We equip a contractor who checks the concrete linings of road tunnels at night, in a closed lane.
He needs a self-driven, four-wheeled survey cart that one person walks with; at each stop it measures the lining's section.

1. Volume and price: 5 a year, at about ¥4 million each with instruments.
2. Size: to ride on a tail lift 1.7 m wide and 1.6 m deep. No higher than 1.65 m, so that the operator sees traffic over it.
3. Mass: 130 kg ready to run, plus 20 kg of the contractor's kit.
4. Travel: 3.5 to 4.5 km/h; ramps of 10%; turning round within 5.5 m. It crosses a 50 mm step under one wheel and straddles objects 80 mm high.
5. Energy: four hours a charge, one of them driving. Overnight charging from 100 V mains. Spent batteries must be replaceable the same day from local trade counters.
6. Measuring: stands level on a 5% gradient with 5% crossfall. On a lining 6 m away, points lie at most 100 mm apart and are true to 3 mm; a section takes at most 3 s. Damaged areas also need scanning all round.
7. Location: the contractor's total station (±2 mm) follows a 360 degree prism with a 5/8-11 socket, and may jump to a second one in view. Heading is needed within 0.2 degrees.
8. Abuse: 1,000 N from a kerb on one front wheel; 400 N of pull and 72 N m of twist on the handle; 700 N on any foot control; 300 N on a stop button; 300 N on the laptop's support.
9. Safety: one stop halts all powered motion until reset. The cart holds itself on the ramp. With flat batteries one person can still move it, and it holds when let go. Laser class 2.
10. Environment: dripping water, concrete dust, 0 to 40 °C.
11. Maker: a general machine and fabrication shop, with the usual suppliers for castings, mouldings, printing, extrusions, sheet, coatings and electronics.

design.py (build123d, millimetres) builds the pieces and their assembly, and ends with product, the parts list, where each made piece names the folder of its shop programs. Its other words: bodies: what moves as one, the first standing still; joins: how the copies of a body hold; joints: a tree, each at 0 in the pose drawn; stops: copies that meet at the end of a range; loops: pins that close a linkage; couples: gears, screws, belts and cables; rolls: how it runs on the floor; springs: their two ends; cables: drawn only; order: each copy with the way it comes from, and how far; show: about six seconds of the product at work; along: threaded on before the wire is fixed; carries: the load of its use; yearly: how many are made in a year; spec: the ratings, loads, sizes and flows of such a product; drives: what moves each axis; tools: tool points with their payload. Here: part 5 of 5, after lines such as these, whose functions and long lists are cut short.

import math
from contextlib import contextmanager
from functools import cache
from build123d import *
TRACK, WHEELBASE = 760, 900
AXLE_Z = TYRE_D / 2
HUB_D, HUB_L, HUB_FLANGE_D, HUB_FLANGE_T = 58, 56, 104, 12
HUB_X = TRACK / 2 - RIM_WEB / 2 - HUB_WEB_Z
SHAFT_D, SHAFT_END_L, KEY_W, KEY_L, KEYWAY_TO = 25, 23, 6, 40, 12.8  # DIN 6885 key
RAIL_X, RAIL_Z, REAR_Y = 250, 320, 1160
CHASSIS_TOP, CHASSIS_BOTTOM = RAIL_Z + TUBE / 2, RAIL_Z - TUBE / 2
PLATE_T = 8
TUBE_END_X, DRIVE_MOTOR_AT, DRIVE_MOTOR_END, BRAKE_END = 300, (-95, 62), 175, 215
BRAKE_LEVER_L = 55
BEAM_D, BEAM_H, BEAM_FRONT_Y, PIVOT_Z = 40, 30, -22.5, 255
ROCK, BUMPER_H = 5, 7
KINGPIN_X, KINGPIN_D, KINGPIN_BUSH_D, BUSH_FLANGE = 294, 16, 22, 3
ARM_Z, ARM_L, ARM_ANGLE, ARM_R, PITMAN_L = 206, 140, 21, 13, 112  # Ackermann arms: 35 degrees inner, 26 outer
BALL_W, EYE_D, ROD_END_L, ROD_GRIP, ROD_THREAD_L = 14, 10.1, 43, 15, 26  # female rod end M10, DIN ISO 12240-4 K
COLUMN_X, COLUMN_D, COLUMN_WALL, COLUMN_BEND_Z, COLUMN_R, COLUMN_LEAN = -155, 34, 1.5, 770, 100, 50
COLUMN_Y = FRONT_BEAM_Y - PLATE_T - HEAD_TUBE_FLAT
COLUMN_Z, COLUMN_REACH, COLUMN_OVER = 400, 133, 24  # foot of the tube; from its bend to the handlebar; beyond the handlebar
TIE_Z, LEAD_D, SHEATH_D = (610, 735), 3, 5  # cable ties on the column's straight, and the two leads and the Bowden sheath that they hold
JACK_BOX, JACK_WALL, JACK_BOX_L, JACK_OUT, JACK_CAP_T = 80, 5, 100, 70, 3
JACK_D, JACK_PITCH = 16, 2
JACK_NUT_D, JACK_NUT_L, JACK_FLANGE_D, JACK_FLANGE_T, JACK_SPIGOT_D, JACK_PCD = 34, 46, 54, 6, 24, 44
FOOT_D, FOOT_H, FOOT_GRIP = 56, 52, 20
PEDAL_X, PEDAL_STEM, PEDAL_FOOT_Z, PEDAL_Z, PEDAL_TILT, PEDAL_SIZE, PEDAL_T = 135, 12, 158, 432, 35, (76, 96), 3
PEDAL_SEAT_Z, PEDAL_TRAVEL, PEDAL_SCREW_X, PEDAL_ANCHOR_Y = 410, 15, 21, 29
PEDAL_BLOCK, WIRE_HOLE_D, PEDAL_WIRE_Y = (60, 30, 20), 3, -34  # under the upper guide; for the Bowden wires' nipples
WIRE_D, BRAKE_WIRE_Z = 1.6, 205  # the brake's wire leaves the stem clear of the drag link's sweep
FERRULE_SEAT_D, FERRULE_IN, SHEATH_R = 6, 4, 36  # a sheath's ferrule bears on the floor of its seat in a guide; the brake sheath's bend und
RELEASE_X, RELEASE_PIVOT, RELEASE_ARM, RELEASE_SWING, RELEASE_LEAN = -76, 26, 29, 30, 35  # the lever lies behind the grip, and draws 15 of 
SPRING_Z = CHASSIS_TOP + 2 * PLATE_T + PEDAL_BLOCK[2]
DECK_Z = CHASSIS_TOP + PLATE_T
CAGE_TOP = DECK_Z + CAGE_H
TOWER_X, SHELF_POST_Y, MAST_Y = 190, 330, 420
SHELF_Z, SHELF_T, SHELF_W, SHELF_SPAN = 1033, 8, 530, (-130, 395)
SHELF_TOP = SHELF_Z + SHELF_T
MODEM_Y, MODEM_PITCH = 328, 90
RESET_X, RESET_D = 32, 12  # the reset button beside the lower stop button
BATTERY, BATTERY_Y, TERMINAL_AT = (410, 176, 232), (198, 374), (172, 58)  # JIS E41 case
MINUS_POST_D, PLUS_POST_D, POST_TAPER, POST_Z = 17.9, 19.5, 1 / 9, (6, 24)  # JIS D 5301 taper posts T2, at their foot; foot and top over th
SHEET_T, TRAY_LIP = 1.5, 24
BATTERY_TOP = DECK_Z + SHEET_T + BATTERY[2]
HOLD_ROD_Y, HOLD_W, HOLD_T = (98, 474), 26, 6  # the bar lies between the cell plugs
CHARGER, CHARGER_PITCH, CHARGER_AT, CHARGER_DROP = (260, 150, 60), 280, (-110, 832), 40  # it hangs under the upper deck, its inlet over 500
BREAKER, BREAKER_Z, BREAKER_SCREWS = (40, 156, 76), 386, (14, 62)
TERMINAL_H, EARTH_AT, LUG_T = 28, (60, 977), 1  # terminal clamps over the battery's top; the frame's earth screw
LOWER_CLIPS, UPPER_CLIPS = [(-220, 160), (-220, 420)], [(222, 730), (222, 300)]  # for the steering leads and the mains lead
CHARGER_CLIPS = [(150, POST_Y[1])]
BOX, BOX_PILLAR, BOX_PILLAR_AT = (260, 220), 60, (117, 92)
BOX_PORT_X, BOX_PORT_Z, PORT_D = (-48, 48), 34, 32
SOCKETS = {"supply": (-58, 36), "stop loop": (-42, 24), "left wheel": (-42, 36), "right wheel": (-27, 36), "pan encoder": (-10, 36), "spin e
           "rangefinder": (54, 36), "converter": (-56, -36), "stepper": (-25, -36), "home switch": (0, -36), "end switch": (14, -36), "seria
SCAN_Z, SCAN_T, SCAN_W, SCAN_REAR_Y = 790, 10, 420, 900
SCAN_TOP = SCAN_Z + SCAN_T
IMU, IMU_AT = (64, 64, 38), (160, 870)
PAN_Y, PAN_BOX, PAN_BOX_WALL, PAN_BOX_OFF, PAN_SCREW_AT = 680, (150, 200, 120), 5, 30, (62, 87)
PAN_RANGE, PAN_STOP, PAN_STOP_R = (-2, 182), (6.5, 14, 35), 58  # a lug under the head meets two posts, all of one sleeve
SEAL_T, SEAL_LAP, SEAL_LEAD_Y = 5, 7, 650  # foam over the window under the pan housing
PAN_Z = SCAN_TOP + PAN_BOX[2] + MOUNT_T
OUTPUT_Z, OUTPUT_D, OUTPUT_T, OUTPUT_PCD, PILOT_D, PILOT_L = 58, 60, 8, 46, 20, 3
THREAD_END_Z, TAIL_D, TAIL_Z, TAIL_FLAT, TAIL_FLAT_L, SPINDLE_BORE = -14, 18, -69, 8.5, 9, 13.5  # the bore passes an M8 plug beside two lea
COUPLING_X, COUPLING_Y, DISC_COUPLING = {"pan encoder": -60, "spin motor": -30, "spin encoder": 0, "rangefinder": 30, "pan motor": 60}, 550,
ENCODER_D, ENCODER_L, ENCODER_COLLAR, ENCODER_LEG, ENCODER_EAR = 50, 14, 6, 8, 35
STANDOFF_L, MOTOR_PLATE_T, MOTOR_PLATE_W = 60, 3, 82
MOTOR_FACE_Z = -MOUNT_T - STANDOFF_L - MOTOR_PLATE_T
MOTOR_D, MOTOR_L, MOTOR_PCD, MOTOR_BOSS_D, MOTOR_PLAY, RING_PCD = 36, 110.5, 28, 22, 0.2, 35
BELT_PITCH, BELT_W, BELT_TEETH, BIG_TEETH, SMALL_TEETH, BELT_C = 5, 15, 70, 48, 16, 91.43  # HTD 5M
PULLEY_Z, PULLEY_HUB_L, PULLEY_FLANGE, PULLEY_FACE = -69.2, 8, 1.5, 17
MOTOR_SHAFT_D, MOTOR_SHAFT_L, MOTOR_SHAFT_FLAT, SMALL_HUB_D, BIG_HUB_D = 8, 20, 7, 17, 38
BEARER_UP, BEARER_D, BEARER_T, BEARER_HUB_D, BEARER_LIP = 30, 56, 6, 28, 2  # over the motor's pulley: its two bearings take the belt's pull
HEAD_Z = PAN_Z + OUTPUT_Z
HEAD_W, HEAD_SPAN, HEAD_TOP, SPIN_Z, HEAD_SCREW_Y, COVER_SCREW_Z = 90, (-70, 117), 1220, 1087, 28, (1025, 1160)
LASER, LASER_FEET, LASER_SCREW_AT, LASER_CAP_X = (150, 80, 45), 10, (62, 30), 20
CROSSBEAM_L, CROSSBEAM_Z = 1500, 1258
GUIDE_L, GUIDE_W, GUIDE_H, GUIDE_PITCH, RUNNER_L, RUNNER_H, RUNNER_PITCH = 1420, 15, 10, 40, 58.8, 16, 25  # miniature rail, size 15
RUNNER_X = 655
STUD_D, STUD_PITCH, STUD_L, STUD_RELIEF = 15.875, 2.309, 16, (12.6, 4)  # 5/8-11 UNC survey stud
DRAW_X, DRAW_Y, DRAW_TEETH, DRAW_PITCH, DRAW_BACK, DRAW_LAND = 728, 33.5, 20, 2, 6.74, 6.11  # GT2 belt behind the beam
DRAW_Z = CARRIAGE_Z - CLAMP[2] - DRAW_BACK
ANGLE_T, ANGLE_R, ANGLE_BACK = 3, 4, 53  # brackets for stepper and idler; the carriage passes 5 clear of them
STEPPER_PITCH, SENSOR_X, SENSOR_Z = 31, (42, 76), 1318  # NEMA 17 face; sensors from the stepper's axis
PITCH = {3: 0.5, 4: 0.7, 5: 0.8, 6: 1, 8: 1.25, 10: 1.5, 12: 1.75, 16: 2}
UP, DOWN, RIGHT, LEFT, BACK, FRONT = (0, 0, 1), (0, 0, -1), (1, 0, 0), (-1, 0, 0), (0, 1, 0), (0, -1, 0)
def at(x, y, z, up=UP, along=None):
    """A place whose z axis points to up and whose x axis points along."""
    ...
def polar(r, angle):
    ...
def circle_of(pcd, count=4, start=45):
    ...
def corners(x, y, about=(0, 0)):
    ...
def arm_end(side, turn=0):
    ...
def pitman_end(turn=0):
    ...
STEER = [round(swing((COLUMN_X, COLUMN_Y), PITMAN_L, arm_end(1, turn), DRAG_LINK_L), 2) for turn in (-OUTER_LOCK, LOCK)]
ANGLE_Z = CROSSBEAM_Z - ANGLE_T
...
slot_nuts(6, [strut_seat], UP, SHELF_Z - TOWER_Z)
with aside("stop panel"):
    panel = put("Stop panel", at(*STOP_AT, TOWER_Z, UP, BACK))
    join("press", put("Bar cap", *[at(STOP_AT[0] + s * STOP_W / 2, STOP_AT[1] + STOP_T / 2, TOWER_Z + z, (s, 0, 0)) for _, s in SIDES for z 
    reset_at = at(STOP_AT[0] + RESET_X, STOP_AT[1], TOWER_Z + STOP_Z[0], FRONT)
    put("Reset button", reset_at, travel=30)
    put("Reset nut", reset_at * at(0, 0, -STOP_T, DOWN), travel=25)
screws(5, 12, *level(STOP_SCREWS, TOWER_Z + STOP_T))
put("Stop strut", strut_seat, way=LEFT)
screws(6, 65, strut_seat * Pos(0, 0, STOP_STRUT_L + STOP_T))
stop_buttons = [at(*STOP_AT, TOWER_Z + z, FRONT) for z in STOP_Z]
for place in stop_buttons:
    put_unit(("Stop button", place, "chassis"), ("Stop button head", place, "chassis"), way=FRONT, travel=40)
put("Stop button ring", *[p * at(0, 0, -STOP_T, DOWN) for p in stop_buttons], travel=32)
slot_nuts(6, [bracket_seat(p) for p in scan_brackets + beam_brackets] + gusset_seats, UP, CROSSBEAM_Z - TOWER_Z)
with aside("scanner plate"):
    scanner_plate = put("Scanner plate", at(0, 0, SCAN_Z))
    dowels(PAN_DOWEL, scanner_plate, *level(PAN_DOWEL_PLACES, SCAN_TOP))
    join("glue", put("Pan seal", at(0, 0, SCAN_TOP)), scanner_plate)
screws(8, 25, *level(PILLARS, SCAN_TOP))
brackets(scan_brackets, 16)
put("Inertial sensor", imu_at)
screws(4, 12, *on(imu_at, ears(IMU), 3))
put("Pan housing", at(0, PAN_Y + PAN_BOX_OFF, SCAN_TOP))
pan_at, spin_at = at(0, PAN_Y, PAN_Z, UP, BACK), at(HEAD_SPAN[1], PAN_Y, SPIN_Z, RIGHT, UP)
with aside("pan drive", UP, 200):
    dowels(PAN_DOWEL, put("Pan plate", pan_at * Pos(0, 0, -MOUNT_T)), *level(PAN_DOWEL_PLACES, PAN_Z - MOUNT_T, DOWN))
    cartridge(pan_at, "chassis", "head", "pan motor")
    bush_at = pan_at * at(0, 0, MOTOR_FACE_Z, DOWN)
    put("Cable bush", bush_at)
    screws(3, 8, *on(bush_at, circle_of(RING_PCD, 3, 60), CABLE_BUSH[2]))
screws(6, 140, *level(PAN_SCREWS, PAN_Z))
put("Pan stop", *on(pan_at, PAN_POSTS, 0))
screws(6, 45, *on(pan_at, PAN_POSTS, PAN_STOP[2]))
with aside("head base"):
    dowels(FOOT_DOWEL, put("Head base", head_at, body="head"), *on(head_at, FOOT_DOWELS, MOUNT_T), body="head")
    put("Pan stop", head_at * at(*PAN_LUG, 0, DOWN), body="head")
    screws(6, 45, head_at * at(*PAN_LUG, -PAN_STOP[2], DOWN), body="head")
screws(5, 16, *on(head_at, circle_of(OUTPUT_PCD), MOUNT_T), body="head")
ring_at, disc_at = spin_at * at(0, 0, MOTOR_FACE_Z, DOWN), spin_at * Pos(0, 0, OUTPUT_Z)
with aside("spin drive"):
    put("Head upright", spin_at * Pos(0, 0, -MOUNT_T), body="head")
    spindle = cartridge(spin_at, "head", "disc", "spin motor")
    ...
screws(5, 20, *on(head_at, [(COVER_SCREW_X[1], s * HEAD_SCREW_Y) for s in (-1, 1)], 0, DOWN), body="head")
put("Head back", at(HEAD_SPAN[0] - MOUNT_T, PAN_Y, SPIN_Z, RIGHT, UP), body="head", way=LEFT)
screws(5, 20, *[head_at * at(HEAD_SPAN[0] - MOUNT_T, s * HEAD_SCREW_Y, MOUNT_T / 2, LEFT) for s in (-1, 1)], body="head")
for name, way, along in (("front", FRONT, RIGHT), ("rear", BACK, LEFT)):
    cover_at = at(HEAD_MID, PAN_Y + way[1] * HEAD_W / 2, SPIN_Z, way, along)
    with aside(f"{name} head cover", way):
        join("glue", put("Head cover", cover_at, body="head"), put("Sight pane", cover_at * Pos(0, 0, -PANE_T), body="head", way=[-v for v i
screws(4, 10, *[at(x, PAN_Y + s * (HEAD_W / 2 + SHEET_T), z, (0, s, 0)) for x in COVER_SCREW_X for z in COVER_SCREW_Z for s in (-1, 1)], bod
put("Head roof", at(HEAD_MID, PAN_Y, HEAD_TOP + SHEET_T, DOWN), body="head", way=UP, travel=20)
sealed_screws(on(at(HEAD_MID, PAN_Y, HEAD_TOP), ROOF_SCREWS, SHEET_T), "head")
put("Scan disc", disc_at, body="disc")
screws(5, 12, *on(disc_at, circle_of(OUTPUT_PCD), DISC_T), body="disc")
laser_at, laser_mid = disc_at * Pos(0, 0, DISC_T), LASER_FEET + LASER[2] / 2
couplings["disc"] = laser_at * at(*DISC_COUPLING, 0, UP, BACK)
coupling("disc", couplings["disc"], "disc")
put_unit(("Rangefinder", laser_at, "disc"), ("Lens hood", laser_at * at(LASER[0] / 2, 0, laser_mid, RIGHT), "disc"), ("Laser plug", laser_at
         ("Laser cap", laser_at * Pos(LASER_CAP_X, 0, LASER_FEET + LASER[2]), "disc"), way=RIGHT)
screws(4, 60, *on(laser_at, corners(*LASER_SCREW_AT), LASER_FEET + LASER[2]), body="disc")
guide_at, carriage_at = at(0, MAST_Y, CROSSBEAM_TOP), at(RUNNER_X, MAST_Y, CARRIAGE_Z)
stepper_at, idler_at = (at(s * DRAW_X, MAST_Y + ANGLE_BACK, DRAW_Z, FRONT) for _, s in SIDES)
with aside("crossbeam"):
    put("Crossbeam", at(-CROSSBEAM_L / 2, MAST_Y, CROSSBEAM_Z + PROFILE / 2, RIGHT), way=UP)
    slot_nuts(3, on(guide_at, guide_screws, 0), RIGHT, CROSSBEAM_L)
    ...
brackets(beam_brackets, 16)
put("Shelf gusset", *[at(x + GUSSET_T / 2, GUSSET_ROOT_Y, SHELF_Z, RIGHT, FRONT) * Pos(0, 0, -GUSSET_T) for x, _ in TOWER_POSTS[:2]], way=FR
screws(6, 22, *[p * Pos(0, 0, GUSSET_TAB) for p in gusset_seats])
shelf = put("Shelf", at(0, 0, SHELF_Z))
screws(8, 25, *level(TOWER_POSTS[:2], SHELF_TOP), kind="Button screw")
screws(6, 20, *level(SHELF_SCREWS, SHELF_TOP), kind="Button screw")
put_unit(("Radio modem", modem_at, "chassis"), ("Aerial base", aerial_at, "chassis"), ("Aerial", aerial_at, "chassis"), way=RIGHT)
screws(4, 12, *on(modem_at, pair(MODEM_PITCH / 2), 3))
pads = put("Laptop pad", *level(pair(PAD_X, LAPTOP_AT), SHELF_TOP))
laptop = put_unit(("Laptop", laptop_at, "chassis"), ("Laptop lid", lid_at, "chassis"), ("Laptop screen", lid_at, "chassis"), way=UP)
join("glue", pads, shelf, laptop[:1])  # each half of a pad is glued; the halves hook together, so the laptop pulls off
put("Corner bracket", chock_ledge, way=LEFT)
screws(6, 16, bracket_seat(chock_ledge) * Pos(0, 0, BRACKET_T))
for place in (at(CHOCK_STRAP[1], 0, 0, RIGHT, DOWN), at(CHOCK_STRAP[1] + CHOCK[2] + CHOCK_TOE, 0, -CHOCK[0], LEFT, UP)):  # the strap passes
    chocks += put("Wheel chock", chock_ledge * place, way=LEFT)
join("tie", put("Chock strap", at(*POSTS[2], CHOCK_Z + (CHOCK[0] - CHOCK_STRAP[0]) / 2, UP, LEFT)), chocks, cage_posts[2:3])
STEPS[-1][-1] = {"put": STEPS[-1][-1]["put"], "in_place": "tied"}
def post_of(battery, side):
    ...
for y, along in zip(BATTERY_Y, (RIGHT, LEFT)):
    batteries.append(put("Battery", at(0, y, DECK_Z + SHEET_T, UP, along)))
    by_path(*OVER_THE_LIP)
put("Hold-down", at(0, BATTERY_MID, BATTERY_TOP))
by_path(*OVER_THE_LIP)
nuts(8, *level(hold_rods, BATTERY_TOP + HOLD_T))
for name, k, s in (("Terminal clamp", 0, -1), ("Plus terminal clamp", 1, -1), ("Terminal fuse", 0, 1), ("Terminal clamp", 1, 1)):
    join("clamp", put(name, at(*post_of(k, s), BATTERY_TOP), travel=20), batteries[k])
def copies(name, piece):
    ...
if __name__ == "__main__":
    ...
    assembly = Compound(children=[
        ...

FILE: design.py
        *copies("Threaded rod M16x520", make_rod(16, 520)),  # Threaded rod M16x520
        *copies("Threaded rod M16x570", make_rod(16, 570)),  # Threaded rod M16x570
        *copies("Washer M5", make_ring(*WASHER[5])),  # Washer M5
        *copies("Washer M10", make_ring(*WASHER[10])),  # Washer M10
    ])


def made(material, finish, *names, **more):
    return {name: {"folder": name.lower().replace(" ", "_").replace("-", "_"), "material": material, "finish": finish, **more} for name in names}


def bought(sold_as, material, finish, grams, *threads, **more):
    return {"bought": sold_as, "material": material, "finish": finish, "grams": grams, **({"threads": list(threads)} if threads else {}), **more}


def thread(d, start, end, male=False, pitch=None, **more):
    return {"male": male, "d": d, "pitch": pitch or PITCH[d], "from": list(start), "to": list(end), **more}


def tapped(d, points, z0, z1):
    return [thread(d, (x, y, z0), (x, y, z1)) for x, y in points]


def hub_threads(d, hub_d, bore):
    return [thread(d, *[spot(at(0, 0, PULLEY_HUB_L / 2, way), z=across / 2) for across in (hub_d, bore)]) for way in PULLEY_SCREWS]


def hinge(name, on_body, place, axis, moves=None, **more):
    return {"name": name, "type": "hinge", "on": on_body, "moves": moves or name, "at": list(place), "axis": list(axis), **more}


TRANSAXLE = "transaxle gear motor 24 V 350 W 3000 rpm, 45:1 gearbox with differential, 4 N m spring-applied brake whose hand release has a drive inhibit switch"
WHEEL = "pneumatic wheel 4.10/3.50-6, 320 x 90, on a four-bolt steel rim, 200 kg"
GEAR_MOTOR = "brushed gear motor 24 V 25 W, planetary 51:1, 36 dia, 110 rpm, 1.5 N m"
STEPPER = "stepper motor NEMA 17, 40 long, 1.2 A, 0.42 N m, 5 mm D shaft"
GUIDE = "profile rail and carriage miniature 15, long, 1420 long, 6.37 kN"
WHEEL_ENCODER, ANGLE_ENCODER = "hollow-shaft encoder 5 V, 1000 pulses, bore 25, IP65", "hollow-shaft encoder 5 V, 10000 pulses with index, bore 18, IP65"
RANGEFINDER, PRISM = "laser rangefinder 24 V 4 W, class 2, 0.05 to 65 m, 1.5 mm, 250 readings a second, RS-422, with trigger input, IP65", "360 degree survey prism with 5/8-11 socket"
LAPTOP_NAME, MODEM = "rugged laptop computer 15.6 inch, IP53, 2.4 kg, 19 V 65 W", "radio modem 2.4 GHz 12 V 1 W with aerial"
STOP_BUTTON, THROTTLE = "latching stop button for a 16 mm hole, 30 mm mushroom, 1 NC 3 A", "dead-man throttle lever, Hall sensor 5 V, spring return, clamp 22.2"
SLIP_RING, IDLER = "capsule slip ring 22 mm, 8 ways of 2 A", "belt idler GT2, 6 mm belt, on two ball bearings, bore 5"
ROD_END = "rod end DIN ISO 12240-4 K, bore 10, tapped M10 {}-hand"
TILT_SENSOR = "two-axis tilt sensor 12 V, RS-232"
RELEASE = "brake lever for a Bowden cable, 15 of pull, spring return, no parking lock, with adjuster, clamp 22.2"
SHAFT_END_Z = HUB_X + HUB_L - 0.5
SLIDE_END = GUIDE_L / 2 - RUNNER_L / 2

pieces = {
    **made("aluminium 6063-T6", "aluminium", "Side rail", "Cross member", "Front cross member", "Column stay", "Jack bracket", "Cage post", "Shelf post", "Mast", "Crossbeam", "Pedal sleeve", "Stop strut"),
    **made("aluminium 6061-T6", "aluminium", "Rail end plate", "Front beam", "Pivot hanger", "Axle guide", "Axle hanger", "Axle beam", "Left axle leg", "Right axle leg", "Axle brace", "Head tube", "Jack cap", "Jack plate",
           "Front hub", "Rear hub", "Handwheel", "Tower plate", "Spacer", "Shelf", "Shelf gusset", "Scanner plate", "Scanner pillar", "Motor plate", "Pulley bearer", "Ring plate", "Beam end plate", "Stop block", "Belt block", "Belt jaw"),
    **made("aluminium 6061-T6", "#303236 anodised aluminium", "Lower deck", "Upper deck", "Hold-down", "Head base", "Head upright", "Head back", "Cartridge housing", "Carriage plate", "Prism foot", "Pole holder",
           "Pedal block", "Pan stop"),
    **made("aluminium 6061-T6", "#dfe5ea paint", "Scan disc"),
    **made("aluminium 6061-T6", "#5f8577 paint", "Pan plate"),
    **made("aluminium 6063-T6", "#5f8577 paint", "Pan housing"),
    **made("aluminium 5052-H32", "#1c1d20 paint", "Battery tray", "Drive tray", "Control tray", "Box lid", "Head cover", "Head roof", "Stop panel", "Drip cover", "Payload tray"),
    **made("aluminium 5052-H32", "aluminium", "Stepper angle", "Idler angle"),
    **made("structural steel S355", "zinc steel", "Knuckle barrel", "Stub axle", "Knuckle arm", "Pitman arm", "Column", "Steerer", "Handlebar", "Pedal stem", "Pedal plate", "Spring seat", "Lock post"),
    **made("steel C45", "zinc steel", "Kingpin", "Pivot pin", "Tie rod", "Drag link", "Hanger sleeve"),
    **made("stainless steel 303", "stainless steel", "Scanner spindle", "Axle washer", "Steerer washer", "Hub spacer", "Cartridge spacer", "Pulley journal"),
    **made("brass C360", "brass", "Jack nut", "Jack guide"),
    **made("acetal (POM)", "black plastic", "Pedal guide", "Rubbing pad", "Cable bush"),
    **made("acetal (POM)", "#a4a7aa plastic", "Column cap"),
    **made("acrylic", "clear", "Sight pane"),
    **made("foam", "black rubber", "Lid gasket", "Pan seal"),
    **made("aluminium 6061-T6", "#f0642a paint", "Carriage tab"),
    **made("spring steel", "zinc steel", "Pedal spring"),
    **made("FR4", "green", "Axis board"),
    **STANDARD,
    **{f"Slot nut M{d}": bought(f"T-slot nut for profile, slot 8, M{d}, drop-in with ball, steel", "mild steel", "zinc steel", 14, thread(d, (0, 0, 1.2), (0, 0, -6.4))) for d in (3, 6)},
    "Corner bracket": bought("die-cast corner bracket 40 x 40 for slot 8 profile", "aluminium A380", "aluminium", 36),
    "Bumper": bought("push-in rubber bumper 24 x 7 for a 16 mm hole", "rubber NR", "black rubber", 5),
    "Tube plug": bought("ribbed plug for square tube 40 x 40 x 3", "LDPE", "black plastic", 7),
    "Grommet": bought("multi-membrane grommet with strain relief, IP65, for a 32 mm hole in a 1.5 mm panel", "rubber EPDM", "black rubber", 7),
    "Pivot bush": bought("flanged sintered bush 12 x 18 x 12, flange 24 x 3", "sintered bronze", "bronze", 16),
    "Kingpin bush": bought("flanged sintered bush 16 x 22 x 16, flange 28 x 3", "sintered bronze", "bronze", 24),
    "Column bush": bought("flanged sintered bush 25 x 30 x 20, flange 35 x 2.5", "sintered bronze", "bronze", 33),
    "Bearing inner ring": {"bought": "BEARING 6204"},
    "Bearing outer ring": {"bought": "BEARING 6204"},
    "Small bearing inner ring": {"bought": "BEARING 608"},
    "Small bearing outer ring": {"bought": "BEARING 608"},
    "Grease nipple": bought("straight cone grease nipple with M6 thread", "mild steel", "zinc steel", 3, thread(6, (0, 0, 0), (0, 0, -3.5), True)),
    "Key": bought("parallel key DIN 6885 A 6 x 6 x 40", "steel C45", "steel", 11),
    "Jam nut": {"bought": "ISO4035 M10"},
    "Jam nut left": bought("thin nut M10, left-hand", "mild steel", "zinc steel", 5, thread(10, (0, 0, 0), (0, 0, THIN_NUT_H[10]), hand="left")),
    **{"Rod end" + suffix: bought(ROD_END.format(hand), "zinc steel", "zinc steel", 55, thread(10, (ROD_END_L, 0, 0), (ROD_END_L - 20, 0, 0), hand=hand)) for suffix, hand in (("", "right"), (" left", "left"))},
    **{"Rod end ball" + suffix: bought(ROD_END.format(hand), "bearing steel", "chrome", 17) for suffix, hand in (("", "right"), (" left", "left"))},
    "Tyre": bought(WHEEL, "rubber NR", "#45433c rubber", 1350),
    "Rim": bought(WHEEL, "mild steel", "zinc steel", 750),
    "Transaxle": bought(TRANSAXLE, "aluminium A380", "grey paint", 4600, *[thread(3, (s * TUBE_END_X, 0, z * ENCODER_EAR), (s * (TUBE_END_X - 8), 0, z * ENCODER_EAR)) for s in (-1, 1) for z in (-1, 1)]),
    "Drive motor": bought(TRANSAXLE, "mild steel", "dark grey paint", 3600),
    "Brake lever": bought(TRANSAXLE, "mild steel", "zinc steel", 45),
    "Half shaft": bought(TRANSAXLE, "steel C45", "steel", 1400, thread(12, (0, 0, SHAFT_END_Z), (0, 0, SHAFT_END_Z + SHAFT_END_L), True)),
    "Wheel encoder": bought(WHEEL_ENCODER, "aluminium", "black paint", 90),
    "Wheel encoder hub": bought(WHEEL_ENCODER, "aluminium", "aluminium", 25, thread(3, spot(collar_screw(SHAFT_D)), spot(collar_screw(SHAFT_D), z=-4))),
    "Angle encoder": bought(ANGLE_ENCODER, "aluminium", "black paint", 90),
    "Angle encoder hub": bought(ANGLE_ENCODER, "aluminium", "aluminium", 15, thread(3, spot(collar_screw(TAIL_D)), spot(collar_screw(TAIL_D), z=-4))),
    "Grip": bought("handlebar grip 118 long, for a 22.2 bar", "rubber EPDM", "black rubber", 50),
    "Throttle": bought(THROTTLE, "PA6-GF30", "black plastic", 30),
    "Throttle lever": bought(THROTTLE, "aluminium", "black paint", 15),
    "Direction switch": bought("miniature toggle switch, 3 A, with M6 x 0.75 bush", "PA6", "chrome", 5, thread(6, (0, 0, -3), (0, 0, 5), True, 0.75)),
    "Release bracket": bought(RELEASE, "aluminium", "black paint", 45),
    "Release lever": bought(RELEASE, "aluminium", "black paint", 30),
    **{name: bought(f"nylon cable tie 8 wide, {length} long", "PA6", "black plastic", 2, flexible=True) for name, length in (("Cable tie", 150), ("Long cable tie", 200))},
    "Cable clip": bought("nylon P-clip for 7 mm, with a hole for an M5 screw", "PA6", "black plastic", 1),
    "Coupling clip": bought("nylon P-clip for 9.5 mm, with a hole for an M5 screw", "PA6", "black plastic", 1),
    "Lead coupling": bought("moulded M8 cable plug and socket, coded and screwed together, 3 to 8 ways, IP67", "TPU", "black plastic", 10),
    "Rotor sleeve": bought("silicone tube 8.5 x 14, cut 8 long", "silicone", "white rubber", 1),
    "Bar cap": bought("soft end cap for flat bar 24 x 3, 12 deep", "TPE", "#8c1c20 rubber", 2),
    "Post strap": bought("hook-and-loop cable strap 16 wide", "fabric", "black fabric", 4),
    "Wheel chock": bought("solid rubber wheel chock 120 x 70 x 55", "rubber NR", "black rubber", 300),
    "Chock strap": bought("polyurethane stretch strap 25 wide, 500 long, with buckle and a second loop for a 40 mm post", "TPU", "black rubber", 45, flexible=True),
    "Laptop pad": bought("self-adhesive hook-and-loop pad 50 x 180", "fabric", "black fabric", 10),
    "Jack foot": bought("swivel foot, base 56, tapped M16, 500 kg", "mild steel", "blackened steel", 260, thread(JACK_D, (0, 0, FOOT_H), (0, 0, FOOT_H - FOOT_GRIP - 2))),
    "Crank handle": bought("machine handle 55 long with M8 stud", "aluminium", "aluminium", 28, thread(8, (0, 0, 0), (0, 0, -12), True)),
    "Thumb screw": bought("knurled thumb screw M6, 16 long", "stainless steel 303", "stainless steel", 25, thread(6, (0, 0, 0), (0, 0, -16), True)),
    **{name: bought(f"male-female hexagon standoff M5 x {length} + {STANDOFF_STUD}, 8 across flats, steel", "mild steel", "zinc steel", round(0.42 * length),
                    thread(5, (0, 0, 0), (0, 0, -STANDOFF_STUD), True), thread(5, (0, 0, length), (0, 0, length - STANDOFF_TAP)))
       for name, length in (("Box pillar", BOX_PILLAR), ("Motor standoff", STANDOFF_L), ("Bearer standoff", BEARER_UP), ("Charger standoff", CHARGER_DROP))},
    "Battery": bought("vented lead battery 12 V 80 Ah, JIS 95E41, filled", "PP", "#17181b plastic", 25000),
    "Terminal clamp": bought(f"battery terminal clamp for a JIS T2 minus post, {MINUS_POST_D} mm, with insulating cover", "brass", "black rubber", 55),
    "Plus terminal clamp": bought(f"battery terminal clamp for a JIS T2 plus post, {PLUS_POST_D} mm, with insulating cover", "brass", "black rubber", 55),
    "Terminal fuse": bought(f"battery terminal clamp for a JIS T2 plus post, {PLUS_POST_D} mm, with a 60 A and a 15 A fused outlet and insulating cover", "brass", "#27357e rubber", 110),
    "Earth lug": bought("toothed ring terminal for an M5 screw, 2.5 mm2", "brass", "zinc steel", 1),
    "Breaker": bought("battery isolator with 50 A circuit breaker, 48 V, enclosed", "PA6-GF30", "#35363c plastic", 450),
    "Inverter": bought("sine inverter 24 V to 100 V, 300 W, fanless, IP54, with earth stud and a covered residual-current outlet", "aluminium", "#1f4fb0 paint", 1700),
    "Charger": bought("battery charger 24 V 8 A, IP65, with drive inhibit contact and a capped, fused, earthed 100 V inlet", "aluminium", "#26262a paint", 1500),
    "Laptop supply": bought("enclosed laptop supply 100 V to 19 V, 90 W", "aluminium", "#1c1d20 paint", 450),
    "Motor controller": bought("brushed motor controller 24 V 90 A with brake output, enable input and throttle-at-rest interlock", "aluminium", "black paint", 450),
    "Contactor": bought("contactor 24 V coil, 80 A, with coil diode and a 10 A auxiliary contact", "PBT-GF30", "black plastic", 180),
    "Fuse block": bought("blade fuse block 32 V, fuses 20 A, 7.5 A and 2 A, with negative bus", "PBT-GF30", "black plastic", 60),
    "Stop relay": bought("safety relay 24 V coil with diode, force-guided contacts 4 NO and 2 NC of 6 A, in its screw socket", "PBT-GF30", "#d8b020 plastic", 85),
    "Converter": bought("isolated converter 24 V to 12 V, 30 W", "aluminium", "aluminium", 150),
    "Network switch": bought("Ethernet switch with serial server, 5 serial ports (RS-232, RS-422, TTL) with 12 V outlets, 12 V 3 W", "mild steel", "dark grey paint", 140),
    "Tilt sensor": bought(TILT_SENSOR, "aluminium", "#b4bcbc paint", 379),
    "Zero button": bought(TILT_SENSOR, "TPE", "black rubber", 1),
    "Inertial sensor": bought("inertial sensor with gyro, 12 V 2 W, RS-232", "aluminium", "grey paint", 220),
    "Stop button": bought(STOP_BUTTON, "PA6", "black plastic", 9, thread(16, (0, 0, -9.5), (0, 0, -0.5), True, 1)),
    "Stop button head": bought(STOP_BUTTON, "PA6", "#e8432a plastic", 6),
    "Stop button ring": bought("fixing ring M16 x 1 for a push button", "PA6", "black plastic", 1, thread(16, (0, 0, 0), (0, 0, 4), pitch=1)),
    "Reset button": bought("panel push button 12 mm, momentary, flush, 2 A", "stainless steel 304", "stainless steel", 6, thread(RESET_D, (0, 0, 0), (0, 0, -12), True, 0.75)),
    "Reset nut": bought("panel nut M12 x 0.75, 14 across flats", "brass", "nickel", 1, thread(RESET_D, (0, 0, 0), (0, 0, 3), pitch=0.75)),
    "Gear motor": bought(GEAR_MOTOR, "zinc steel", "steel", 409, *tapped(3, circle_of(MOTOR_PCD), 0, -7)),
    "Gear motor shaft": bought(GEAR_MOTOR, "steel C45", "steel", 11),
    "Spindle pulley": bought(f"timing pulley HTD 5M, {BIG_TEETH} teeth, {BELT_W} mm belt, no flanges, bore {TAIL_D}", "aluminium 6061", "aluminium", 200, *hub_threads(5, BIG_HUB_D, TAIL_D)),
    "Motor pulley": bought(f"timing pulley HTD 5M, {SMALL_TEETH} teeth, {BELT_W} mm belt, bore {MOTOR_SHAFT_D}", "aluminium 6061", "aluminium", 24, *hub_threads(4, SMALL_HUB_D, MOTOR_SHAFT_D)),
    "Scanner belt": bought(f"timing belt round-tooth {BELT_PITCH} mm, {BELT_W} wide, endless, {BELT_TEETH * BELT_PITCH} long, {BELT_TEETH} teeth", "rubber", "black rubber", 18, flexible=True),
    "Slip ring": bought(SLIP_RING, "ABS", "black plastic", 20),
    "Slip ring rotor": bought(SLIP_RING, "ABS", "black plastic", 5),
    "Rangefinder": bought(RANGEFINDER, "aluminium", "#e6ebf0 paint", 620),
    "Lens hood": bought(RANGEFINDER, "ABS", "black plastic", 30),
    "Laser plug": bought(RANGEFINDER, "PA6", "#1b2433 plastic", 30),
    "Laser cap": bought(RANGEFINDER, "PA6", "black plastic", 4),
    "Guide rail": bought(GUIDE, "bearing steel", "blackened steel", 1500),
    "Runner": bought(GUIDE, "bearing steel", "blackened steel", 92, *tapped(3, corners(RUNNER_PITCH / 2, RUNNER_PITCH / 2), RUNNER_H, RUNNER_H - 4.5)),
    "Stepper": bought(STEPPER, "laminated steel", "black paint", 276, *tapped(3, corners(STEPPER_PITCH / 2, STEPPER_PITCH / 2), 0, -4.5)),
    "Stepper shaft": bought(STEPPER, "steel C45", "steel", 5),
    "Stepper pulley": bought("timing pulley GT2, 20 teeth, 6 mm belt, bore 5", "aluminium 6061", "aluminium", 6, thread(3, (-8, 0, 3.5), (-2.5, 0, 3.5))),
    "Idler": bought(IDLER, "aluminium 6061", "aluminium", 4),
    "Idler sleeve": bought(IDLER, "bearing steel", "steel", 4),
    "Draw belt": bought("timing belt round-tooth 2 mm, 6 wide, 2952 long, ends joined in the clamp", "rubber", "black rubber", 22, flexible=True),
    "Proximity switch": bought("inductive proximity switch M8 x 1, shielded for flush mounting, 24 V, PNP, 2 mm on all metals, IP67", "stainless steel 303", "blackened steel", 15, thread(8, (0, 0, 0), (0, 0, 30), True, 1)),
    "Level": bought("circular level 24 mm with M6 stud", "aluminium", "black paint", 20, thread(6, (0, 0, 0), (0, 0, -7), True)),
    "Prism": bought(PRISM, "aluminium", "black paint", 330, thread(STUD_D, (0, 0, 0), (0, 0, STUD_L + 3), pitch=STUD_PITCH)),
    "Prism glass": bought(PRISM, "glass", "clear", 170),
    "Radio modem": bought(MODEM, "PC", "#3a3cf0 plastic", 60),
    "Aerial base": bought(MODEM, "PC", "#b0308a plastic", 10),
    "Aerial": bought(MODEM, "TPE", "black rubber", 5),
    "Laptop": bought(LAPTOP_NAME, "PC-ABS", "black plastic", 1700),
    "Laptop lid": bought(LAPTOP_NAME, "PC-ABS", "black plastic", 450),
    "Laptop screen": bought(LAPTOP_NAME, "glass", "#1b2470 plastic", 250),
}

for name in ("Threaded rod M8x260", "Nut M8"):
    pieces[name]["finish"] = "blackened steel"
for name in ("Threaded rod M16x520", "Threaded rod M16x570"):
    pieces[name]["finish"] = "#6e6a62 steel"
pieces["Jack nut"]["threads"] = [thread(JACK_D, (0, 0, -JACK_WALL), (0, 0, JACK_NUT_L))]
pieces["Lower deck"]["threads"] = tapped(8, [(0, y) for y in HOLD_ROD_Y], 0, PLATE_T)
pieces["Stepper angle"]["threads"] = [thread(8, (ANGLE_BACK, -x, SENSOR_Z - ANGLE_Z), (ANGLE_BACK - ANGLE_T, -x, SENSOR_Z - ANGLE_Z), pitch=1) for x in SENSOR_X]


# ======================================================================== harness
def lead(d, finish, *stations):
    """A cable through points; a body's name among them holds for the points that follow it."""
    body, points = "chassis", []
    for station in stations:
        if isinstance(station, str):
            body = station
        else:
            points.append((body, Vector(*station)))
    spans = [b - a for (_, a), (_, b) in zip(points, points[1:])]
    ways = [spans[0]] + [a / a.length ** 2 + b / b.length ** 2 for a, b in zip(spans, spans[1:])] + [spans[-1]]
    return {"d": d, "finish": finish, "through": [[body, [round(v, 1) for v in p], [round(v, 3) for v in way.normalized()]] for (body, p), way in zip(points, ways)]}


def port(box, wall, side, dx=0, dz=0):
    """The way out through one of a box's grommets: wall -1 is the front one, side 0 the left."""
    x, y, z = spot(box, BOX_PORT_X[side] + dx, wall * (BOX[1] / 2 - 1), BOX_PORT_Z + dz)
    return [(x, y - 7 * wall, z), (x, y + 7 * wall, z)]


def socket(name):
    """Out of a plug on the axis board."""
    x, y = SOCKETS[name]
    return [spot(board_at, x, y, 8), spot(board_at, x, y, 11)]


def terminal(battery, side):
    return *post_of(battery, side), BATTERY_TOP + TERMINAL_H


def from_charger(y):
    """Out of the charger's right end."""
    return [spot(charger_at, CHARGER[0] / 2 + out, y, CHARGER[2] / 2) for out in (0, 12)]


def down_column(x):
    """Under the ties, behind the column."""
    y, foot = (COLUMN_D + LEAD_D) / 2 + 0.2, Vector(COLUMN_X, COLUMN_Y, COLUMN_Z)
    bend = [tuple(foot + Vector(x, -COLUMN_R, COLUMN_BEND_Z - COLUMN_Z) + Vector(0, *polar(COLUMN_R + y, angle))) for angle in (COLUMN_LEAN, COLUMN_LEAN / 2)]
    return [spot(bend_ties[1], x, y, 20), spot(bend_ties[1], x, y), spot(bend_ties[0], x, y), *bend, *[spot(steering, x, y, z) for z in (COLUMN_BEND_Z, TIE_Z[1], TIE_Z[0], TIE_Z[0] - 15)]]


def through_clips(clips, z, way, dx=0):
    return [(x + dx, y + s * way * 7, z) for x, y in clips for s in (-1, 1)]


def along_deck(side):
    """From the column to the drive box, below the way that the batteries slide out."""
    dx = side * LEAD_D / 2
    return [(-170 + dx, -10, 530 + dx), (-205 + dx, 50, 440 + dx), (-220 + dx, 115, 362), *through_clips(LOWER_CLIPS, DECK_Z + CLIP_Z, 1, dx), (-216 + dx, 485, 364), (-170, 510 - dx, 378), (-75, 520 - dx, 378)]


def coupled(name, end):
    """Straight out of one end of a coupling: 0 is the socket, 1 the plug."""
    return [spot(couplings[name], 0, COUPLING_ENDS[end] + out * (2 * end - 1), COUPLING_Z) for out in (0, 8)]


def up_spindle(angle):
    """Through the seal and the pan spindle's bore, where three leads lie side by side and twist."""
    x, y = polar(2.2, angle)
    return [(x, PAN_Y + y, z) for z in (SCAN_Z - 10, SCAN_TOP + SEAL_T, PAN_Z + MOTOR_FACE_Z)] + ["head"] + [(x, PAN_Y + y, z) for z in (HEAD_Z, HEAD_Z + 20)]


def slack_loop(x, z, r, y0, y1):
    return [(x + polar(r, a)[0], y0 + (y1 - y0) * a / 180, z + 1.2 * polar(r, a)[1]) for a in (0, 45, 90, 135, 180)]


BLACK, RED, GREY = "black rubber", "#8c1c20 rubber", "#3c4246 rubber"
COIL = [(15 + x, 295 + y, 806 - (0.04 + 0.006 * k) * x + 1.2 * k) for k in range(39) for x, y in [polar(132 + 7 * (-1) ** (k // 8), 270 - 45 * k)]]  # spare length, coiled on the control box
# the Bowden sheaths: from the hand lever down the column's left side and behind the front beam to the upper guide's seat; from the lower guide's seat to the brake's lug
hand_sheath = ["column", *[spot(release_at * RELEASE_WIRE, z=z) for z in (32, 44)], spot(bar_at, -38, 88, -4), spot(bar_at, -26, 107, -27), spot(bar_at, -21, 128, -80),
               *[spot(steering, -(COLUMN_D + SHEATH_D) / 2 - 0.2, 0, z) for z in (COLUMN_BEND_Z, TIE_Z[1], TIE_Z[0], TIE_Z[0] - 15)],
               "chassis", (-180, -40, 510), (-154, -4, 420), (-108, 5, 346), (-45, 0, 304), (70, 4, 296), (122, 14, 313),
               *[spot(pedal_at, 0, -PEDAL_ANCHOR_Y, z) for z in (DECK_Z + 4, SPRING_Z - PLATE_T, SPRING_Z - PLATE_T + FERRULE_IN)]]
brake_sheath = ["chassis", spot(pedal_at, 0, PEDAL_ANCHOR_Y, CHASSIS_BOTTOM - FERRULE_IN),
                *[spot(pedal_at, 0, PEDAL_ANCHOR_Y + SHEATH_R - y, CHASSIS_BOTTOM + z) for y, z in (polar(SHEATH_R, angle) for angle in (0, 30, 60, 90, 100))],
                (160, 260, 318), (190, 480, 300), (212, 640, 283), *[spot(brake_at, y, BRAKE_LEVER_L, 4) for y in (-70, -48)]]
to_the_tower = [(48, 803, 415), (55, 806, 520), (110, 930, 620), (190, 1005, 665), (200, 1000, 725), (203, 900, 765), (195, 650, 768), (90, 520, 765), (-20, 475, 757)]

# Supply rails
#   24 V traction, 50 A: two 12 V batteries in series > 60 A fuse on the plus terminal > breaker > contactor > motor controller; 6 mm2; the return goes by the fuse block's negative bus
#   24 V inverter, 20 A fuse, 2.5 mm2 > 100 V, 3 A, three cores with earth > laptop supply > 19 V, 4.7 A > laptop; the inverter's earth has its own screw in the frame
#   24 V instruments, 7.5 A fuse, 1.5 mm2 > axis board > 5 V, 0.5 A (regulator for 9 to 72 V) for its processor and the encoders, which take 0.3 A; branches fused on the board:
#     0.5 A rangefinder and slip ring, 0.25 A proximity switches, 2 A converter > 12 V, 2.5 A for switch, sensors and modem
#   24 V instrument motors, 6.3 A: from the board's fuse through the contactor's auxiliary contact, and back by a lead of its own, 1.5 mm2; all three drivers are rated 45 V
#   24 V stop circuit, 2 A fuse > both stop buttons > reset button, bridged by the stop relay's first contact > the relay's coil. Its other contacts lie in the contactor's coil,
#     the brake's coil and the controller's enable. A stop cuts all four motors and closes the brake, whatever the controller does; releasing the button starts nothing.
#     The brake's hand release is hold-to-run: as soon as lever and pedal are let go, their spring lifts them and the brake closes.
#     The axis board senses the motors' rail, drops its outputs and goes on counting; after the reset it waits for a start command, and homes the prism first
#   charger, 28.8 V 8 A > its own 15 A fuse on the plus terminal, ahead of the breaker, so the cart is charged switched off; a lead from its contact inhibits the motor controller
# Loads and inputs
#   drive motor, 20 A, 50 A peak: motor controller (90 A), motor cable; brake, 0.6 A: the controller's brake output through the stop relay; its release switch: the inhibit input; both in the brake lead
#   throttle and direction switch: the controller's inputs, two leads down the column
#   pan and spin motors, 1 A: a 3.6 A bridge each on the axis board, which 47k limits to 1.36 A; a lead each with a 4 A coupling; the spin motor's runs through the pan spindle
#     Both find their encoder's index at a creep; the pan then works 2 degrees short of each stop. The board switches off a motor whose encoder stands still for 0.2 s
#   stepper, 1.2 A: 2.2 A stepper driver on the axis board, stepper lead; home switch (the datum) and end switch (slows the carriage before it): the board's inputs, a lead each behind the beam
#   wheel encoders and angle encoders: four hardware counters of the axis board's processor, a lead each
#   rangefinder: 24 V, RS-422 and a trigger pair from the axis board, through the pan spindle, the slip ring and the spin spindle; each trigger latches all four counters
#     Each of its three pairs has a TVS array at the board's socket
#   tilt sensor, inertial sensor, modem, axis board: 12 V and serial ports of the network switch, a lead each; laptop: Ethernet lead
cables = [
    # battery link, plus to the breaker, breaker to the contactor, minus to the bus
    lead(8, RED, terminal(0, -1), (-174, 134, 622), (-184, 108, 626), (-205, 70, 612), (-240, 52, 550), (-238, 75, 485), (-226, 170, 480), (-224, 330, 590), (-195, 400, 626), (-175, 427, 622), terminal(1, -1)),
    lead(8, BLACK, terminal(0, 1), (190, 135, 622), (245, 125, 600), (288, 115, 510), (290, 115, BREAKER_Z + BREAKER[2])),
    lead(8, BLACK, (290, 140, 410), (288, 165, 408), (235, 270, 385), (222, 440, 385), (160, 500, 382), (60, 515, 379), *port(drive_box, -1, 1, -5, -3)[::-1], (35, 592, 379), (14, 608, 379)),
    lead(8, BLACK, terminal(1, 1), (168, 450, 622), (140, 495, 580), (85, 500, 440), (58, 522, 388), *port(drive_box, -1, 1, 5, -3)[::-1], (55, 590, 384), (56, 615, 374)),
    # in the drive box: contactor to controller, bus to controller, contactor's input to the fuses
    lead(8, RED, (-8, 635, 375), (-8, 650, 375)),
    lead(8, BLACK, (75, 637, 365), (70, 662, 366), (45, 680, 368)),
    lead(5, RED, (14, 624, 366), (43, 624, 366)),
    # the charger's inhibit contact, and the frame's earth
    lead(3, BLACK, *from_charger(20), (50, 811, 604), (44, 809, 565), (6, 806, 495), (-44, 808, 415), *port(drive_box, 1, 0, -3, 9)[::-1], (-60, 752, 388), (-66, 734, 380)),
    lead(3.5, "#7a9a2a rubber", (15, 875, 372), (0, 880, 370), (-6, 925, 362), (12, 968, 354), (EARTH_AT[0] - 27, EARTH_AT[1], DECK_Z + 2.6), (EARTH_AT[0] - 17, EARTH_AT[1], DECK_Z + 2.6)),

    # charger plus and minus, inverter plus and minus, mains lead, laptop lead
    lead(3.5, RED, *from_charger(40), (85, 760, 635), (140, 640, 672), *through_clips(CHARGER_CLIPS, CAGE_TOP - CLIP_Z, -1, 1.8), (165, 495, 672), (194, 430, 640), (196, 360, 600), (188, 280, 590), (174, 220, 597),
         (TERMINAL_AT[0], post_of(0, 1)[1] + 48, 599)),
    lead(3.5, BLACK, *from_charger(50), (80, 754, 635), (135, 640, 672), *through_clips(CHARGER_CLIPS, CAGE_TOP - CLIP_Z, -1, -1.8), (143, 500, 668), (132, 455, 625), (140, 434, 602),
         (TERMINAL_AT[0] - 16, post_of(1, 1)[1], 599)),
    *[lead(5, finish, (x, 630, 374), (x, 650, 390), (x - 20, 735, 388), *port(drive_box, 1, 1, dx, -5), (10 + 2 * dx, 806, 388), (-28 + 2 * dx, y - 20, 404), (-15, y, 408), (1, y, 408))
      for finish, x, dx, y in ((RED, 78, -4, 850), (BLACK, 87, 4, 900))],
    lead(7, BLACK, (213, 875, 458), (235, 872, 462), (240, 830, 560), (226, 785, 660), *through_clips(UPPER_CLIPS[:1], CAGE_TOP - CLIP_Z, -1), (208, 620, 674), (205, 450, 672),
         *through_clips(UPPER_CLIPS[1:], CAGE_TOP - CLIP_Z, -1), (180, 200, 670), (125, 122, 662), *[(105 + x, 118 - 3 * k, 686 + z) for k in range(1, 12) for x, z in [polar(24, 270 - 60 * k)]], (60, 100, 660), (-60, 112, 660), (-85, 100, 658), (-90, 86, 658)),
    lead(4, BLACK, (-140, 86, 658), (-140, 110, 660), (-122, 160, 685), (-120, 185, 740), (-122, 215, 778), (-124, 265, 820), (-160, 322, 842), (-167.7, SHELF_POST_Y, 866), (-167.7, SHELF_POST_Y, 890), (-163, 352, 920), (-200, 368, 960), (-272, 300, 1015), (-272, 180, 1048), (-225, 100, 1053), (-195, 95, 1053)),
    # drive motor and brake
    lead(11, BLACK, (-51, 734, 380), *port(drive_box, 1, 0, -3), (-50, 820, 368), (-30, 845, 330), (15, 820, 303), (70, 735, 295), (108, 700, 255), (115, 722, 225), (115, 747, 222)),
    lead(4, BLACK, (93, 722, 372), (78, 726, 372), (52, 748, 373), (-22, 752, 380), *port(drive_box, 1, 0, 7), (-38, 812, 372), (-15, 826, 330), (30, 810, 315), (140, 730, 285), (186, 728, 232), (188, 764, 222)),
    # instrument supply, and beside it the loop through the contactor's auxiliary contact
    lead(9, GREY, (66, 630, 374), (66, 634, 384), (66, 655, 393), (58, 740, 392), *port(drive_box, 1, 1, 0, 5), *to_the_tower, *port(control_box, 1, 0, -4, 2)[::-1], (-39, 405, 756), socket("supply")[0]),
    lead(5, GREY, (0, 622, 390), (4, 632, 399), (20, 670, 400), (38, 740, 396), *port(drive_box, 1, 1, -8, 4), *[(x - 8, y, z + 3) for x, y, z in to_the_tower[:5]], *[(x - 4, y, z + 7) for x, y, z in to_the_tower[5:]],
         *port(control_box, 1, 0, 0, 9.5)[::-1], (-24, 398, 760), socket("stop loop")[0]),
    # stop relay: to the fuse block, the contactor's coil, and the controller's enable and brake output
    lead(3, BLACK, (108, 656, 366), (107, 644, 366), (102, 632, 365), (93, 628, 364)),
    lead(3, BLACK, (100, 656, 394), (96, 643, 398), (75, 630, 401), (30, 628, 388), (14, 630, 385)),
    lead(4, BLACK, (93, 705, 364), (45, 705, 364)),
    # stop buttons: to the relay, between them, and from the fuse; reset button: from the lower one, and to the relay
    lead(3, BLACK, (110, 656, 392), (109, 630, 396), (85, 590, 401), (20, 584, 398), (-30, 584, 388), *port(drive_box, -1, 0, 4, 4), (-50, 520, 420), (-150, 490, 630), (-140, 260, 665), (-135, 185, 700), (-120, 215, 745), (-124, 280, 758), (-160, 300, 760), (-181, 300, 763), (-186, 289, 764)),
    lead(3, BLACK, (-194, 289, 764), (-194, 300, 770), (-194, 300, 794), (-194, 289, 800)),
    lead(3, BLACK, (66, 607, 362), (55, 588, 360), (-20, 582, 366), *port(drive_box, -1, 0, 4, -3), (-54, 516, 415), (-154, 494, 630), (-144, 260, 665), (-130, 183, 700), (-122, 215, 752), (-122, 255, 772), (-127, 282, 786), (-158, 300, 795), (-180, 300, 799), (-186, 289, 800)),
    lead(2, BLACK, (-186, 289, 764), (-184, 296, 766), (-172, 298, 768), (-162, 290, 766), spot(reset_at, -RESET_TAB[0], 0, RESET_TAB[1])),
    lead(3, BLACK, (116, 656, 392), (114, 628, 394), (88, 587, 398), (20, 581, 402), (-32, 586, 392), *port(drive_box, -1, 0, 0, 8), (-47, 523, 425), (-146, 487, 632), (-136, 260, 665), (-139, 187, 700), (-124, 213, 742),
         (-125, 275, 754), (-136, 294, 758), (-152, 291, 763), spot(reset_at, RESET_TAB[0], 0, RESET_TAB[1])),
    # direction switch and throttle
    lead(LEAD_D, BLACK, "column", spot(column_top, 0, 4, 3.5), spot(column_top, 0, 18, 3.5), spot(column_top, -1, 28, -8), spot(column_top, -1.5, 24, -35), *down_column(-1.5),
         "chassis", *along_deck(-1), *port(drive_box, -1, 0, -5, -3)[::-1], (-53, 650, 379)),
    lead(LEAD_D, BLACK, "column", spot(bar_at, THROTTLE_X - 7, 8, 10), spot(bar_at, THROTTLE_X - 25, 14, 12), spot(column_top, 14, 24, -45), *down_column(1.5),
         "chassis", *along_deck(1), *port(drive_box, -1, 0, -4, 3)[::-1], (-52, 650, 385)),
    # wheel encoders
    *[lead(4, BLACK, (s * 315, WHEELBASE, AXLE_Z + ENCODER_D / 2), (s * 314, 895, 210), (s * 295, 830, 262), (s * 240, 700 if s > 0 else 770, 288), (s * 180, 700, 325), (s * 172, 680, 420), (s * 90, 520, 660), (-24 + 10 * s, 485, 738),
           *port(control_box, 1, 0, 4 * s, -6)[::-1], (SOCKETS[f"{side} wheel"][0] + 12, 405, 752), socket(f"{side} wheel")[0]) for side, s in SIDES],
    # pan motor and pan encoder: to their couplings, each with a loop of slack before the housing, and on from there
    lead(3, BLACK, socket("pan motor")[0], (48, 402, 753), *port(control_box, 1, 1, -6, 3), (70, 480, 775), (78, 540, 830), *slack_loop(55, 880, 26, 575, 590), (34, 572, 820), (48, 530, 760), (59, 511, 720), *coupled("pan motor", 0)[::-1]),
    lead(4, BLACK, socket("pan encoder")[0], (20, 408, 756), *port(control_box, 1, 0, 5, 4), (10, 500, 790), *slack_loop(-2, 866, 38, 560, 585), (-40, 568, 810), (-52, 528, 758), (-59, 510, 721), *coupled("pan encoder", 0)[::-1]),
    lead(3, BLACK, *coupled("pan motor", 1), (35, 690, 710), (4, 760, 722), spot(pan_at, BELT_C, 0, MOTOR_FACE_Z - MOTOR_L)),
    lead(4, BLACK, *coupled("pan encoder", 1), (-45, 636, 720), (-8, 649, 760), *[(0, SEAL_LEAD_Y, z) for z in (SCAN_Z, SCAN_TOP + SEAL_T, SCAN_TOP + 12)], (0, 634, 845), (0, 626, 875), (0, 634, 901), (0, 655, 905)),
    # spin motor, spin encoder and rangefinder: to their couplings, and on through the pan spindle
    *[lead(3.5, BLACK, socket(name)[0], bend, *port(control_box, 1, 1, dx, dz), (34 + COUPLING_X[name] / 2, 487, 736), *coupled(name, 0)[::-1])
      for name, bend, dx, dz in (("spin motor", (58, 404, 752), -4, -4), ("spin encoder", (36, 408, 760), 0, 0), ("rangefinder", (71, 404, 752), 4, -4))],
    lead(3.5, BLACK, *coupled("spin motor", 1), (-16, 662, 725), *up_spindle(180), (-42, PAN_Y, 1080), (-60, PAN_Y, 1132), (-60, PAN_Y, SPIN_Z + BELT_C - 17)),
    lead(3.5, BLACK, *coupled("spin encoder", 1), (1, 660, 725), *up_spindle(300), (30, PAN_Y - 2, 1028), (80, PAN_Y, 1032), (92, PAN_Y, 1048), (92, PAN_Y, 1062)),
    lead(3.5, BLACK, *coupled("rangefinder", 1), (16, 664, 725), *up_spindle(60), (-7, PAN_Y, 1062), (2, PAN_Y, 1083), spot(ring_at, z=26)),
    # on the disc: slip ring to the coupling, coupling to the rangefinder
    lead(3, BLACK, "disc", spot(ring_at, z=-12), *[spot(spin_at, z=z) for z in (OUTPUT_Z - 12, OUTPUT_Z - 2)], spot(laser_at, -9, -1, 4), spot(laser_at, -35, -10, 5), *coupled("disc", 0)[::-1]),
    lead(3, BLACK, "disc", *coupled("disc", 1), spot(laser_at, -168, -10, 19), *[spot(laser_at, -LASER[0] / 2 - out, 0, laser_mid) for out in (76, 62)]),
    # stepper, and the two switches behind the beam
    lead(4, GREY, (-707, 499, DRAW_Z), (-685, 494, DRAW_Z - 5), (-620, 484, 1255), (-593, 425, 1232), (-547, 400, 1133), (-479, 370, 1038), (-402, 340, 960), (-300, 300, 830), (-235, 210, 745), (-110, 172, 748), (-45, 185, 756),
         *port(control_box, -1, 0, -4, 3)[::-1], (-25, 290, 762), (-13, 310, 757), socket("stepper")[0]),
    *[lead(3, BLACK, spot(place, z=36), spot(place, z=44), spot(place, 3, 8, 56), spot(place, 14, 28, 56), (place.position.X + 70, 490, 1272), (-420, 450 + k, 1264), (-240, 450 + k, 1258), (-200 + k, 447, 1190), (-190 + k, 447, 920), (-160 + k, 440, 850), (-148, 385, 806),
           (-135, 230, 780), (-80, 180 + k, 762), *port(control_box, -1, 0, 1 + k, 4)[::-1], (-5, 290, 764), (SOCKETS[name][0] + 10, 310, 757), socket(name)[0]) for k, place, name in zip((0, 4), sensors, ("home switch", "end switch"))],
    # in the control box: board to converter, converter to switch, board to switch
    lead(4, BLACK, socket("converter")[0], (-41, 312, 748), (-41, 297, 742)),
    lead(4, BLACK, (4, 285, 740), (37, 285, 740)),
    lead(4, GREY, socket("serial")[0], (65, 312, 747), (65, 297, 740)),
    # tilt sensor, inertial sensor, modem and laptop, to the switch
    lead(5, "#9aa39a rubber", (-104, 20, 736), (-122, 26, 742), (-110, 60, 778), (-30, 45, 790), (12, 10, 750), (0, 10, 712), (20, 90, 712), (55, 165, 745), *port(control_box, -1, 1, -6, -4)[::-1], (62, 245, 744)),
    lead(5, "#1f4a5e rubber", (160, IMU_AT[1] - IMU[1] / 2, 820), (165, 810, 820), (215, 600, 815), (262, 470, 770), (283, 430, 700), (285, 520, 620), (285, 572, 535), (285, 510, 468), (283, 360, 490), (262, 226, 545), (215, 180, 625),
         (140, 172, 700), (90, 180, 745), *port(control_box, -1, 1, 6, -4)[::-1], (76, 245, 744)),
    lead(6, BLACK, (277, MODEM_Y - 25, SHELF_Z - 12), (277, 300, 1000), (268, 370, 930), (258, 438, 885), (235, 400, 800), (215, 260, 760), (150, 175, 760), (90, 178, 760), *port(control_box, -1, 1, 5, 4)[::-1], (82, 248, 757), (90, 262, 748)),
    lead(9, BLACK, (60, 268, 748), (60, 264, 757), (62, 246, 761), *port(control_box, -1, 1, -3, 4), (58, 175, 780), *COIL[1:], (20, 190, 862), (-105, 225, 890), (-95, 320, 920), (-12, 330, 945), (0, 230, 1025), (-8, 165, 1052), (-8, 127.5, 1053)),
    # Bowden cable from the hand lever to the pedal: sheath and wire
    lead(SHEATH_D, BLACK, *hand_sheath),
    lead(WIRE_D, "stainless steel", "release lever", spot(release_at * RELEASE_WIRE, z=6), *hand_sheath, "pedal", spot(tread_at, 0, PEDAL_WIRE_Y)),
    # Bowden cable from the pedal to the brake's own lever, with an in-line adjuster: sheath and wire
    lead(SHEATH_D, GREY, *brake_sheath),
    lead(WIRE_D, "stainless steel", "pedal", spot(pedal_at, 0, PEDAL_STEM / 2, BRAKE_WIRE_Z), *brake_sheath, "brake lever", spot(brake_at, -7, BRAKE_LEVER_L, 4)),
]

product = {
    "name": "Tunnel survey cart",
    "yearly": 5,
    "pieces": pieces,
    "bodies": BODIES,
    "joins": JOINS,

    # Kingpins, rods and brake lever have no range of their own: steering and pedal limit them
    "joints": [
        # The ground rocks the axle, at any steering angle; each range is given with the other joint at its middle
        hinge("axle rock", "chassis", (0, 0, PIVOT_Z), BACK, "front axle", range=[-ROCK, ROCK], holds_by="load", after={"steer": 0}),
        hinge("steer", "chassis", (COLUMN_X, COLUMN_Y, ARM_Z), UP, "column", range=STEER, holds_by="hand", after={"axle rock": 0}),
        *[hinge(f"{side} kingpin", "front axle", (s * KINGPIN_X, 0, ARM_Z), UP, f"{side} knuckle") for side, s in SIDES],
        hinge("tie rod", "left knuckle", (*arm_end(-1), TIE_Z_BALL), UP),
        {"name": "drag link", "type": "ball", "on": "column", "moves": "drag link", "at": [*pitman_end(), DRAG_Z_BALL], "axis": list(UP)},
        *[hinge(f"{side} front wheel", f"{side} knuckle", (s * TRACK / 2, 0, AXLE_Z), RIGHT) for side, s in SIDES],
        *[hinge(f"{side} rear wheel", "chassis", (s * TRACK / 2, WHEELBASE, AXLE_Z), RIGHT) for side, s in SIDES],
        hinge("throttle", "column", spot(bar_at, THROTTLE_X, 0, THROTTLE_PIVOT), FRONT, "throttle lever", range=[0, 25], holds_by="hand"),
        hinge("release lever", "column", spot(release_at), UP, range=[0, RELEASE_SWING], holds_by="hand"),
        {"name": "pedal", "type": "slide", "on": "chassis", "moves": "pedal", "at": spot(pedal_at, z=RAIL_Z), "axis": list(DOWN), "range": [0, PEDAL_TRAVEL]},
        hinge("brake lever", "chassis", spot(brake_at), RIGHT),
        *[{"name": f"{name} jack", "type": "screw", "on": "chassis", "moves": f"{name} jack", "at": spot(axis, z=RAIL_Z), "axis": list(DOWN), "pitch": JACK_PITCH, "range": span}
          for name, (axis, span) in JACK_RANGE.items()],
        hinge("pan", "chassis", spot(pan_at), UP, "head", range=list(PAN_RANGE)),
        hinge("pan motor", "chassis", spot(pan_at, BELT_C), UP),
        hinge("spin", "head", spot(spin_at), RIGHT, "disc"),
        hinge("spin motor", "head", spot(spin_at, BELT_C), RIGHT),
        {"name": "prism", "type": "slide", "on": "chassis", "moves": "carriage", "at": spot(carriage_at), "axis": list(RIGHT), "range": [-SLIDE_END - RUNNER_X, SLIDE_END - RUNNER_X]},
        hinge("stepper", "chassis", spot(stepper_at), BACK),
        hinge("idler", "chassis", spot(idler_at), BACK),
    ],
    "loops": [
        {"between": ["tie rod", "right knuckle"], "at": [*arm_end(1), TIE_Z_BALL], "axis": list(UP)},
        {"between": ["drag link", "right knuckle"], "type": "ball", "at": [*arm_end(1), DRAG_Z_BALL], "axis": list(UP)},
    ],
    "stops": [
        {"joint": "axle rock", "at": ROCK, "between": ["Axle beam-1", "Bumper-1"]},
        {"joint": "axle rock", "at": -ROCK, "between": ["Axle beam-1", "Bumper-2"]},
        *[{"joint": "steer", "at": end, "between": [f"Knuckle arm-{k + 1}", f"Lock post-{k + 1}"]} for k, end in enumerate(STEER)],
        {"joint": "pedal", "at": 0, "between": ["Stop pin-1", "Pedal guide-2"]},
        {"joint": "pedal", "at": PEDAL_TRAVEL, "between": ["Spring seat-1", "Pedal guide-1"]},
        *[{"joint": "pan", "at": end, "between": ["Pan stop-3", f"Pan stop-{k}"]} for k, end in enumerate(PAN_RANGE, 1)],
        *[{"joint": "prism", "at": s * SLIDE_END - RUNNER_X, "between": ["Runner-1", f"Stop block-{k + 1}"]} for k, (_, s) in enumerate(SIDES)],
        *[{"joint": f"{name} jack", "at": end, "between": between} for k, (name, (_, span)) in enumerate(JACK_RANGE.items(), 1)
          for end, between in zip(span, ([f"Thin nut M16-{2 * k - 1}", f"Jack nut-{k}"], [f"Handwheel-{k}", f"Jack guide-{k}"]))],
    ],
    "couples": [
        *[{"follows": f"{axis} motor", "drive": axis, "between": [f"Motor pulley-{k}", f"Spindle pulley-{k}"], "belt": f"Scanner belt-{k}"} for k, axis in enumerate(("pan", "spin"), 1)],
        # The belt block is no pulley: it clamps the belt's upper strand to the carriage
        {"follows": "stepper", "drive": "prism", "ratio": 360 / (DRAW_TEETH * DRAW_PITCH), "between": ["Stepper pulley-1", "Belt block-1"], "belt": "Draw belt-1"},
        {"follows": "idler", "drive": "stepper", "between": ["Idler-1", "Stepper pulley-1"], "belt": "Draw belt-1"},
        {"follows": "pedal", "drive": "release lever", "ratio": PEDAL_TRAVEL / RELEASE_SWING, "cable": True},
        {"follows": "brake lever", "drive": "pedal", "ratio": math.degrees(1 / BRAKE_LEVER_L), "cable": True},
    ],
    "springs": [{"copy": "Pedal spring-1", "from": ["chassis", spot(pedal_at, z=SPRING_Z)], "to": ["pedal", spot(pedal_at, z=PEDAL_SEAT_Z)]}],
    "rolls": {"along": list(FRONT), "wheels": [[f"{side} {end} wheel", f"Tyre-{2 * i + k + 1}"] for i, end in enumerate(("front", "rear")) for k, (side, _) in enumerate(SIDES)]},
    "drives": [
        # 350 W at 3000 rpm through 45:1, shared by the differential
        *[{"joint": f"{side} rear wheel", "by": ["Drive motor-1", f"Half shaft-{k}"], "rated": 20, "peak": 50, "speed": 396, "brake": True} for k, (side, _) in enumerate(SIDES, 1)],
        # 1.5 N m at 110 rpm through the 3:1 belt; the board's current limit sets the peak
        *[{"joint": axis, "by": [f"Gear motor-{k}", f"Gear motor shaft-{k}"], "rated": 4, "peak": 6, "speed": 200} for k, axis in enumerate(("pan", "spin"), 1)],
        # 0.16 N m at 600 rpm on a pulley of 40 mm a turn
        {"joint": "prism", "by": ["Stepper-1", "Stepper shaft-1"], "rated": 25, "peak": 40, "speed": 400},
    ],
    "tools": [{"on": "Rangefinder-1", "at": spot(laser_at, LASER[0] / 2, 0, laser_mid), "payload_kg": 0}, {"on": "Prism-1", "at": spot(prism_at, z=76), "payload_kg": 0},
              {"on": "Payload tray-1", "at": spot(payload_at, z=SHEET_T), "payload_kg": 20}],
    "carries": [{"on": ["Payload tray-1"], "newtons": 200}],
    "cables": cables,
    "order": STEPS[0],
    "show": [
        {"move": {"roll": 500, "throttle": 20}, "seconds": 1.2},
        {"move": {"steer": 25, "axle rock": 0, "throttle": 0}, "seconds": 0.6},
        {"move": {"steer": 0, "axle rock": 0}, "seconds": 0.5},
        {"move": {"front jack": 8200, "left jack": 16400, "right jack": 16400}, "seconds": 1},
        {"move": {"prism": -1310, "pan": 90}, "seconds": 1.7},
        {"move": {"spin": 360}, "seconds": 1.8, "steady": True},
    ],
    "spec": {"grams": 130000, "volts": 24, "run_hours": 4, "size": [CROSSBEAM_L + 21, None, 1456],
             # a kerb against one front wheel, a hand's full pull and twist, a foot on the pedal, a slap on a stop button, and leaning on the shelf
             "loads": [{"on": "Tyre-2", "newtons": 1000, "way": list(BACK), "at": [TRACK / 2, -AXLE_Z, AXLE_Z]}, {"on": "Handlebar-1", "newtons": 400, "way": list(FRONT), "at": spot(bar_at)},
                       {"joint": "steer", "newton_metres": 72}, {"on": "Pedal plate-1", "newtons": 700, "way": list(DOWN), "at": spot(pedal_at, z=PEDAL_Z)},
                       {"on": "Stop button head-1", "newtons": 300, "way": list(BACK), "at": spot(stop_buttons[0], z=27)},
                       {"on": "Shelf-1", "newtons": 300, "way": list(DOWN), "at": [0, SHELF_SPAN[0] + 10, SHELF_TOP]}]},
}
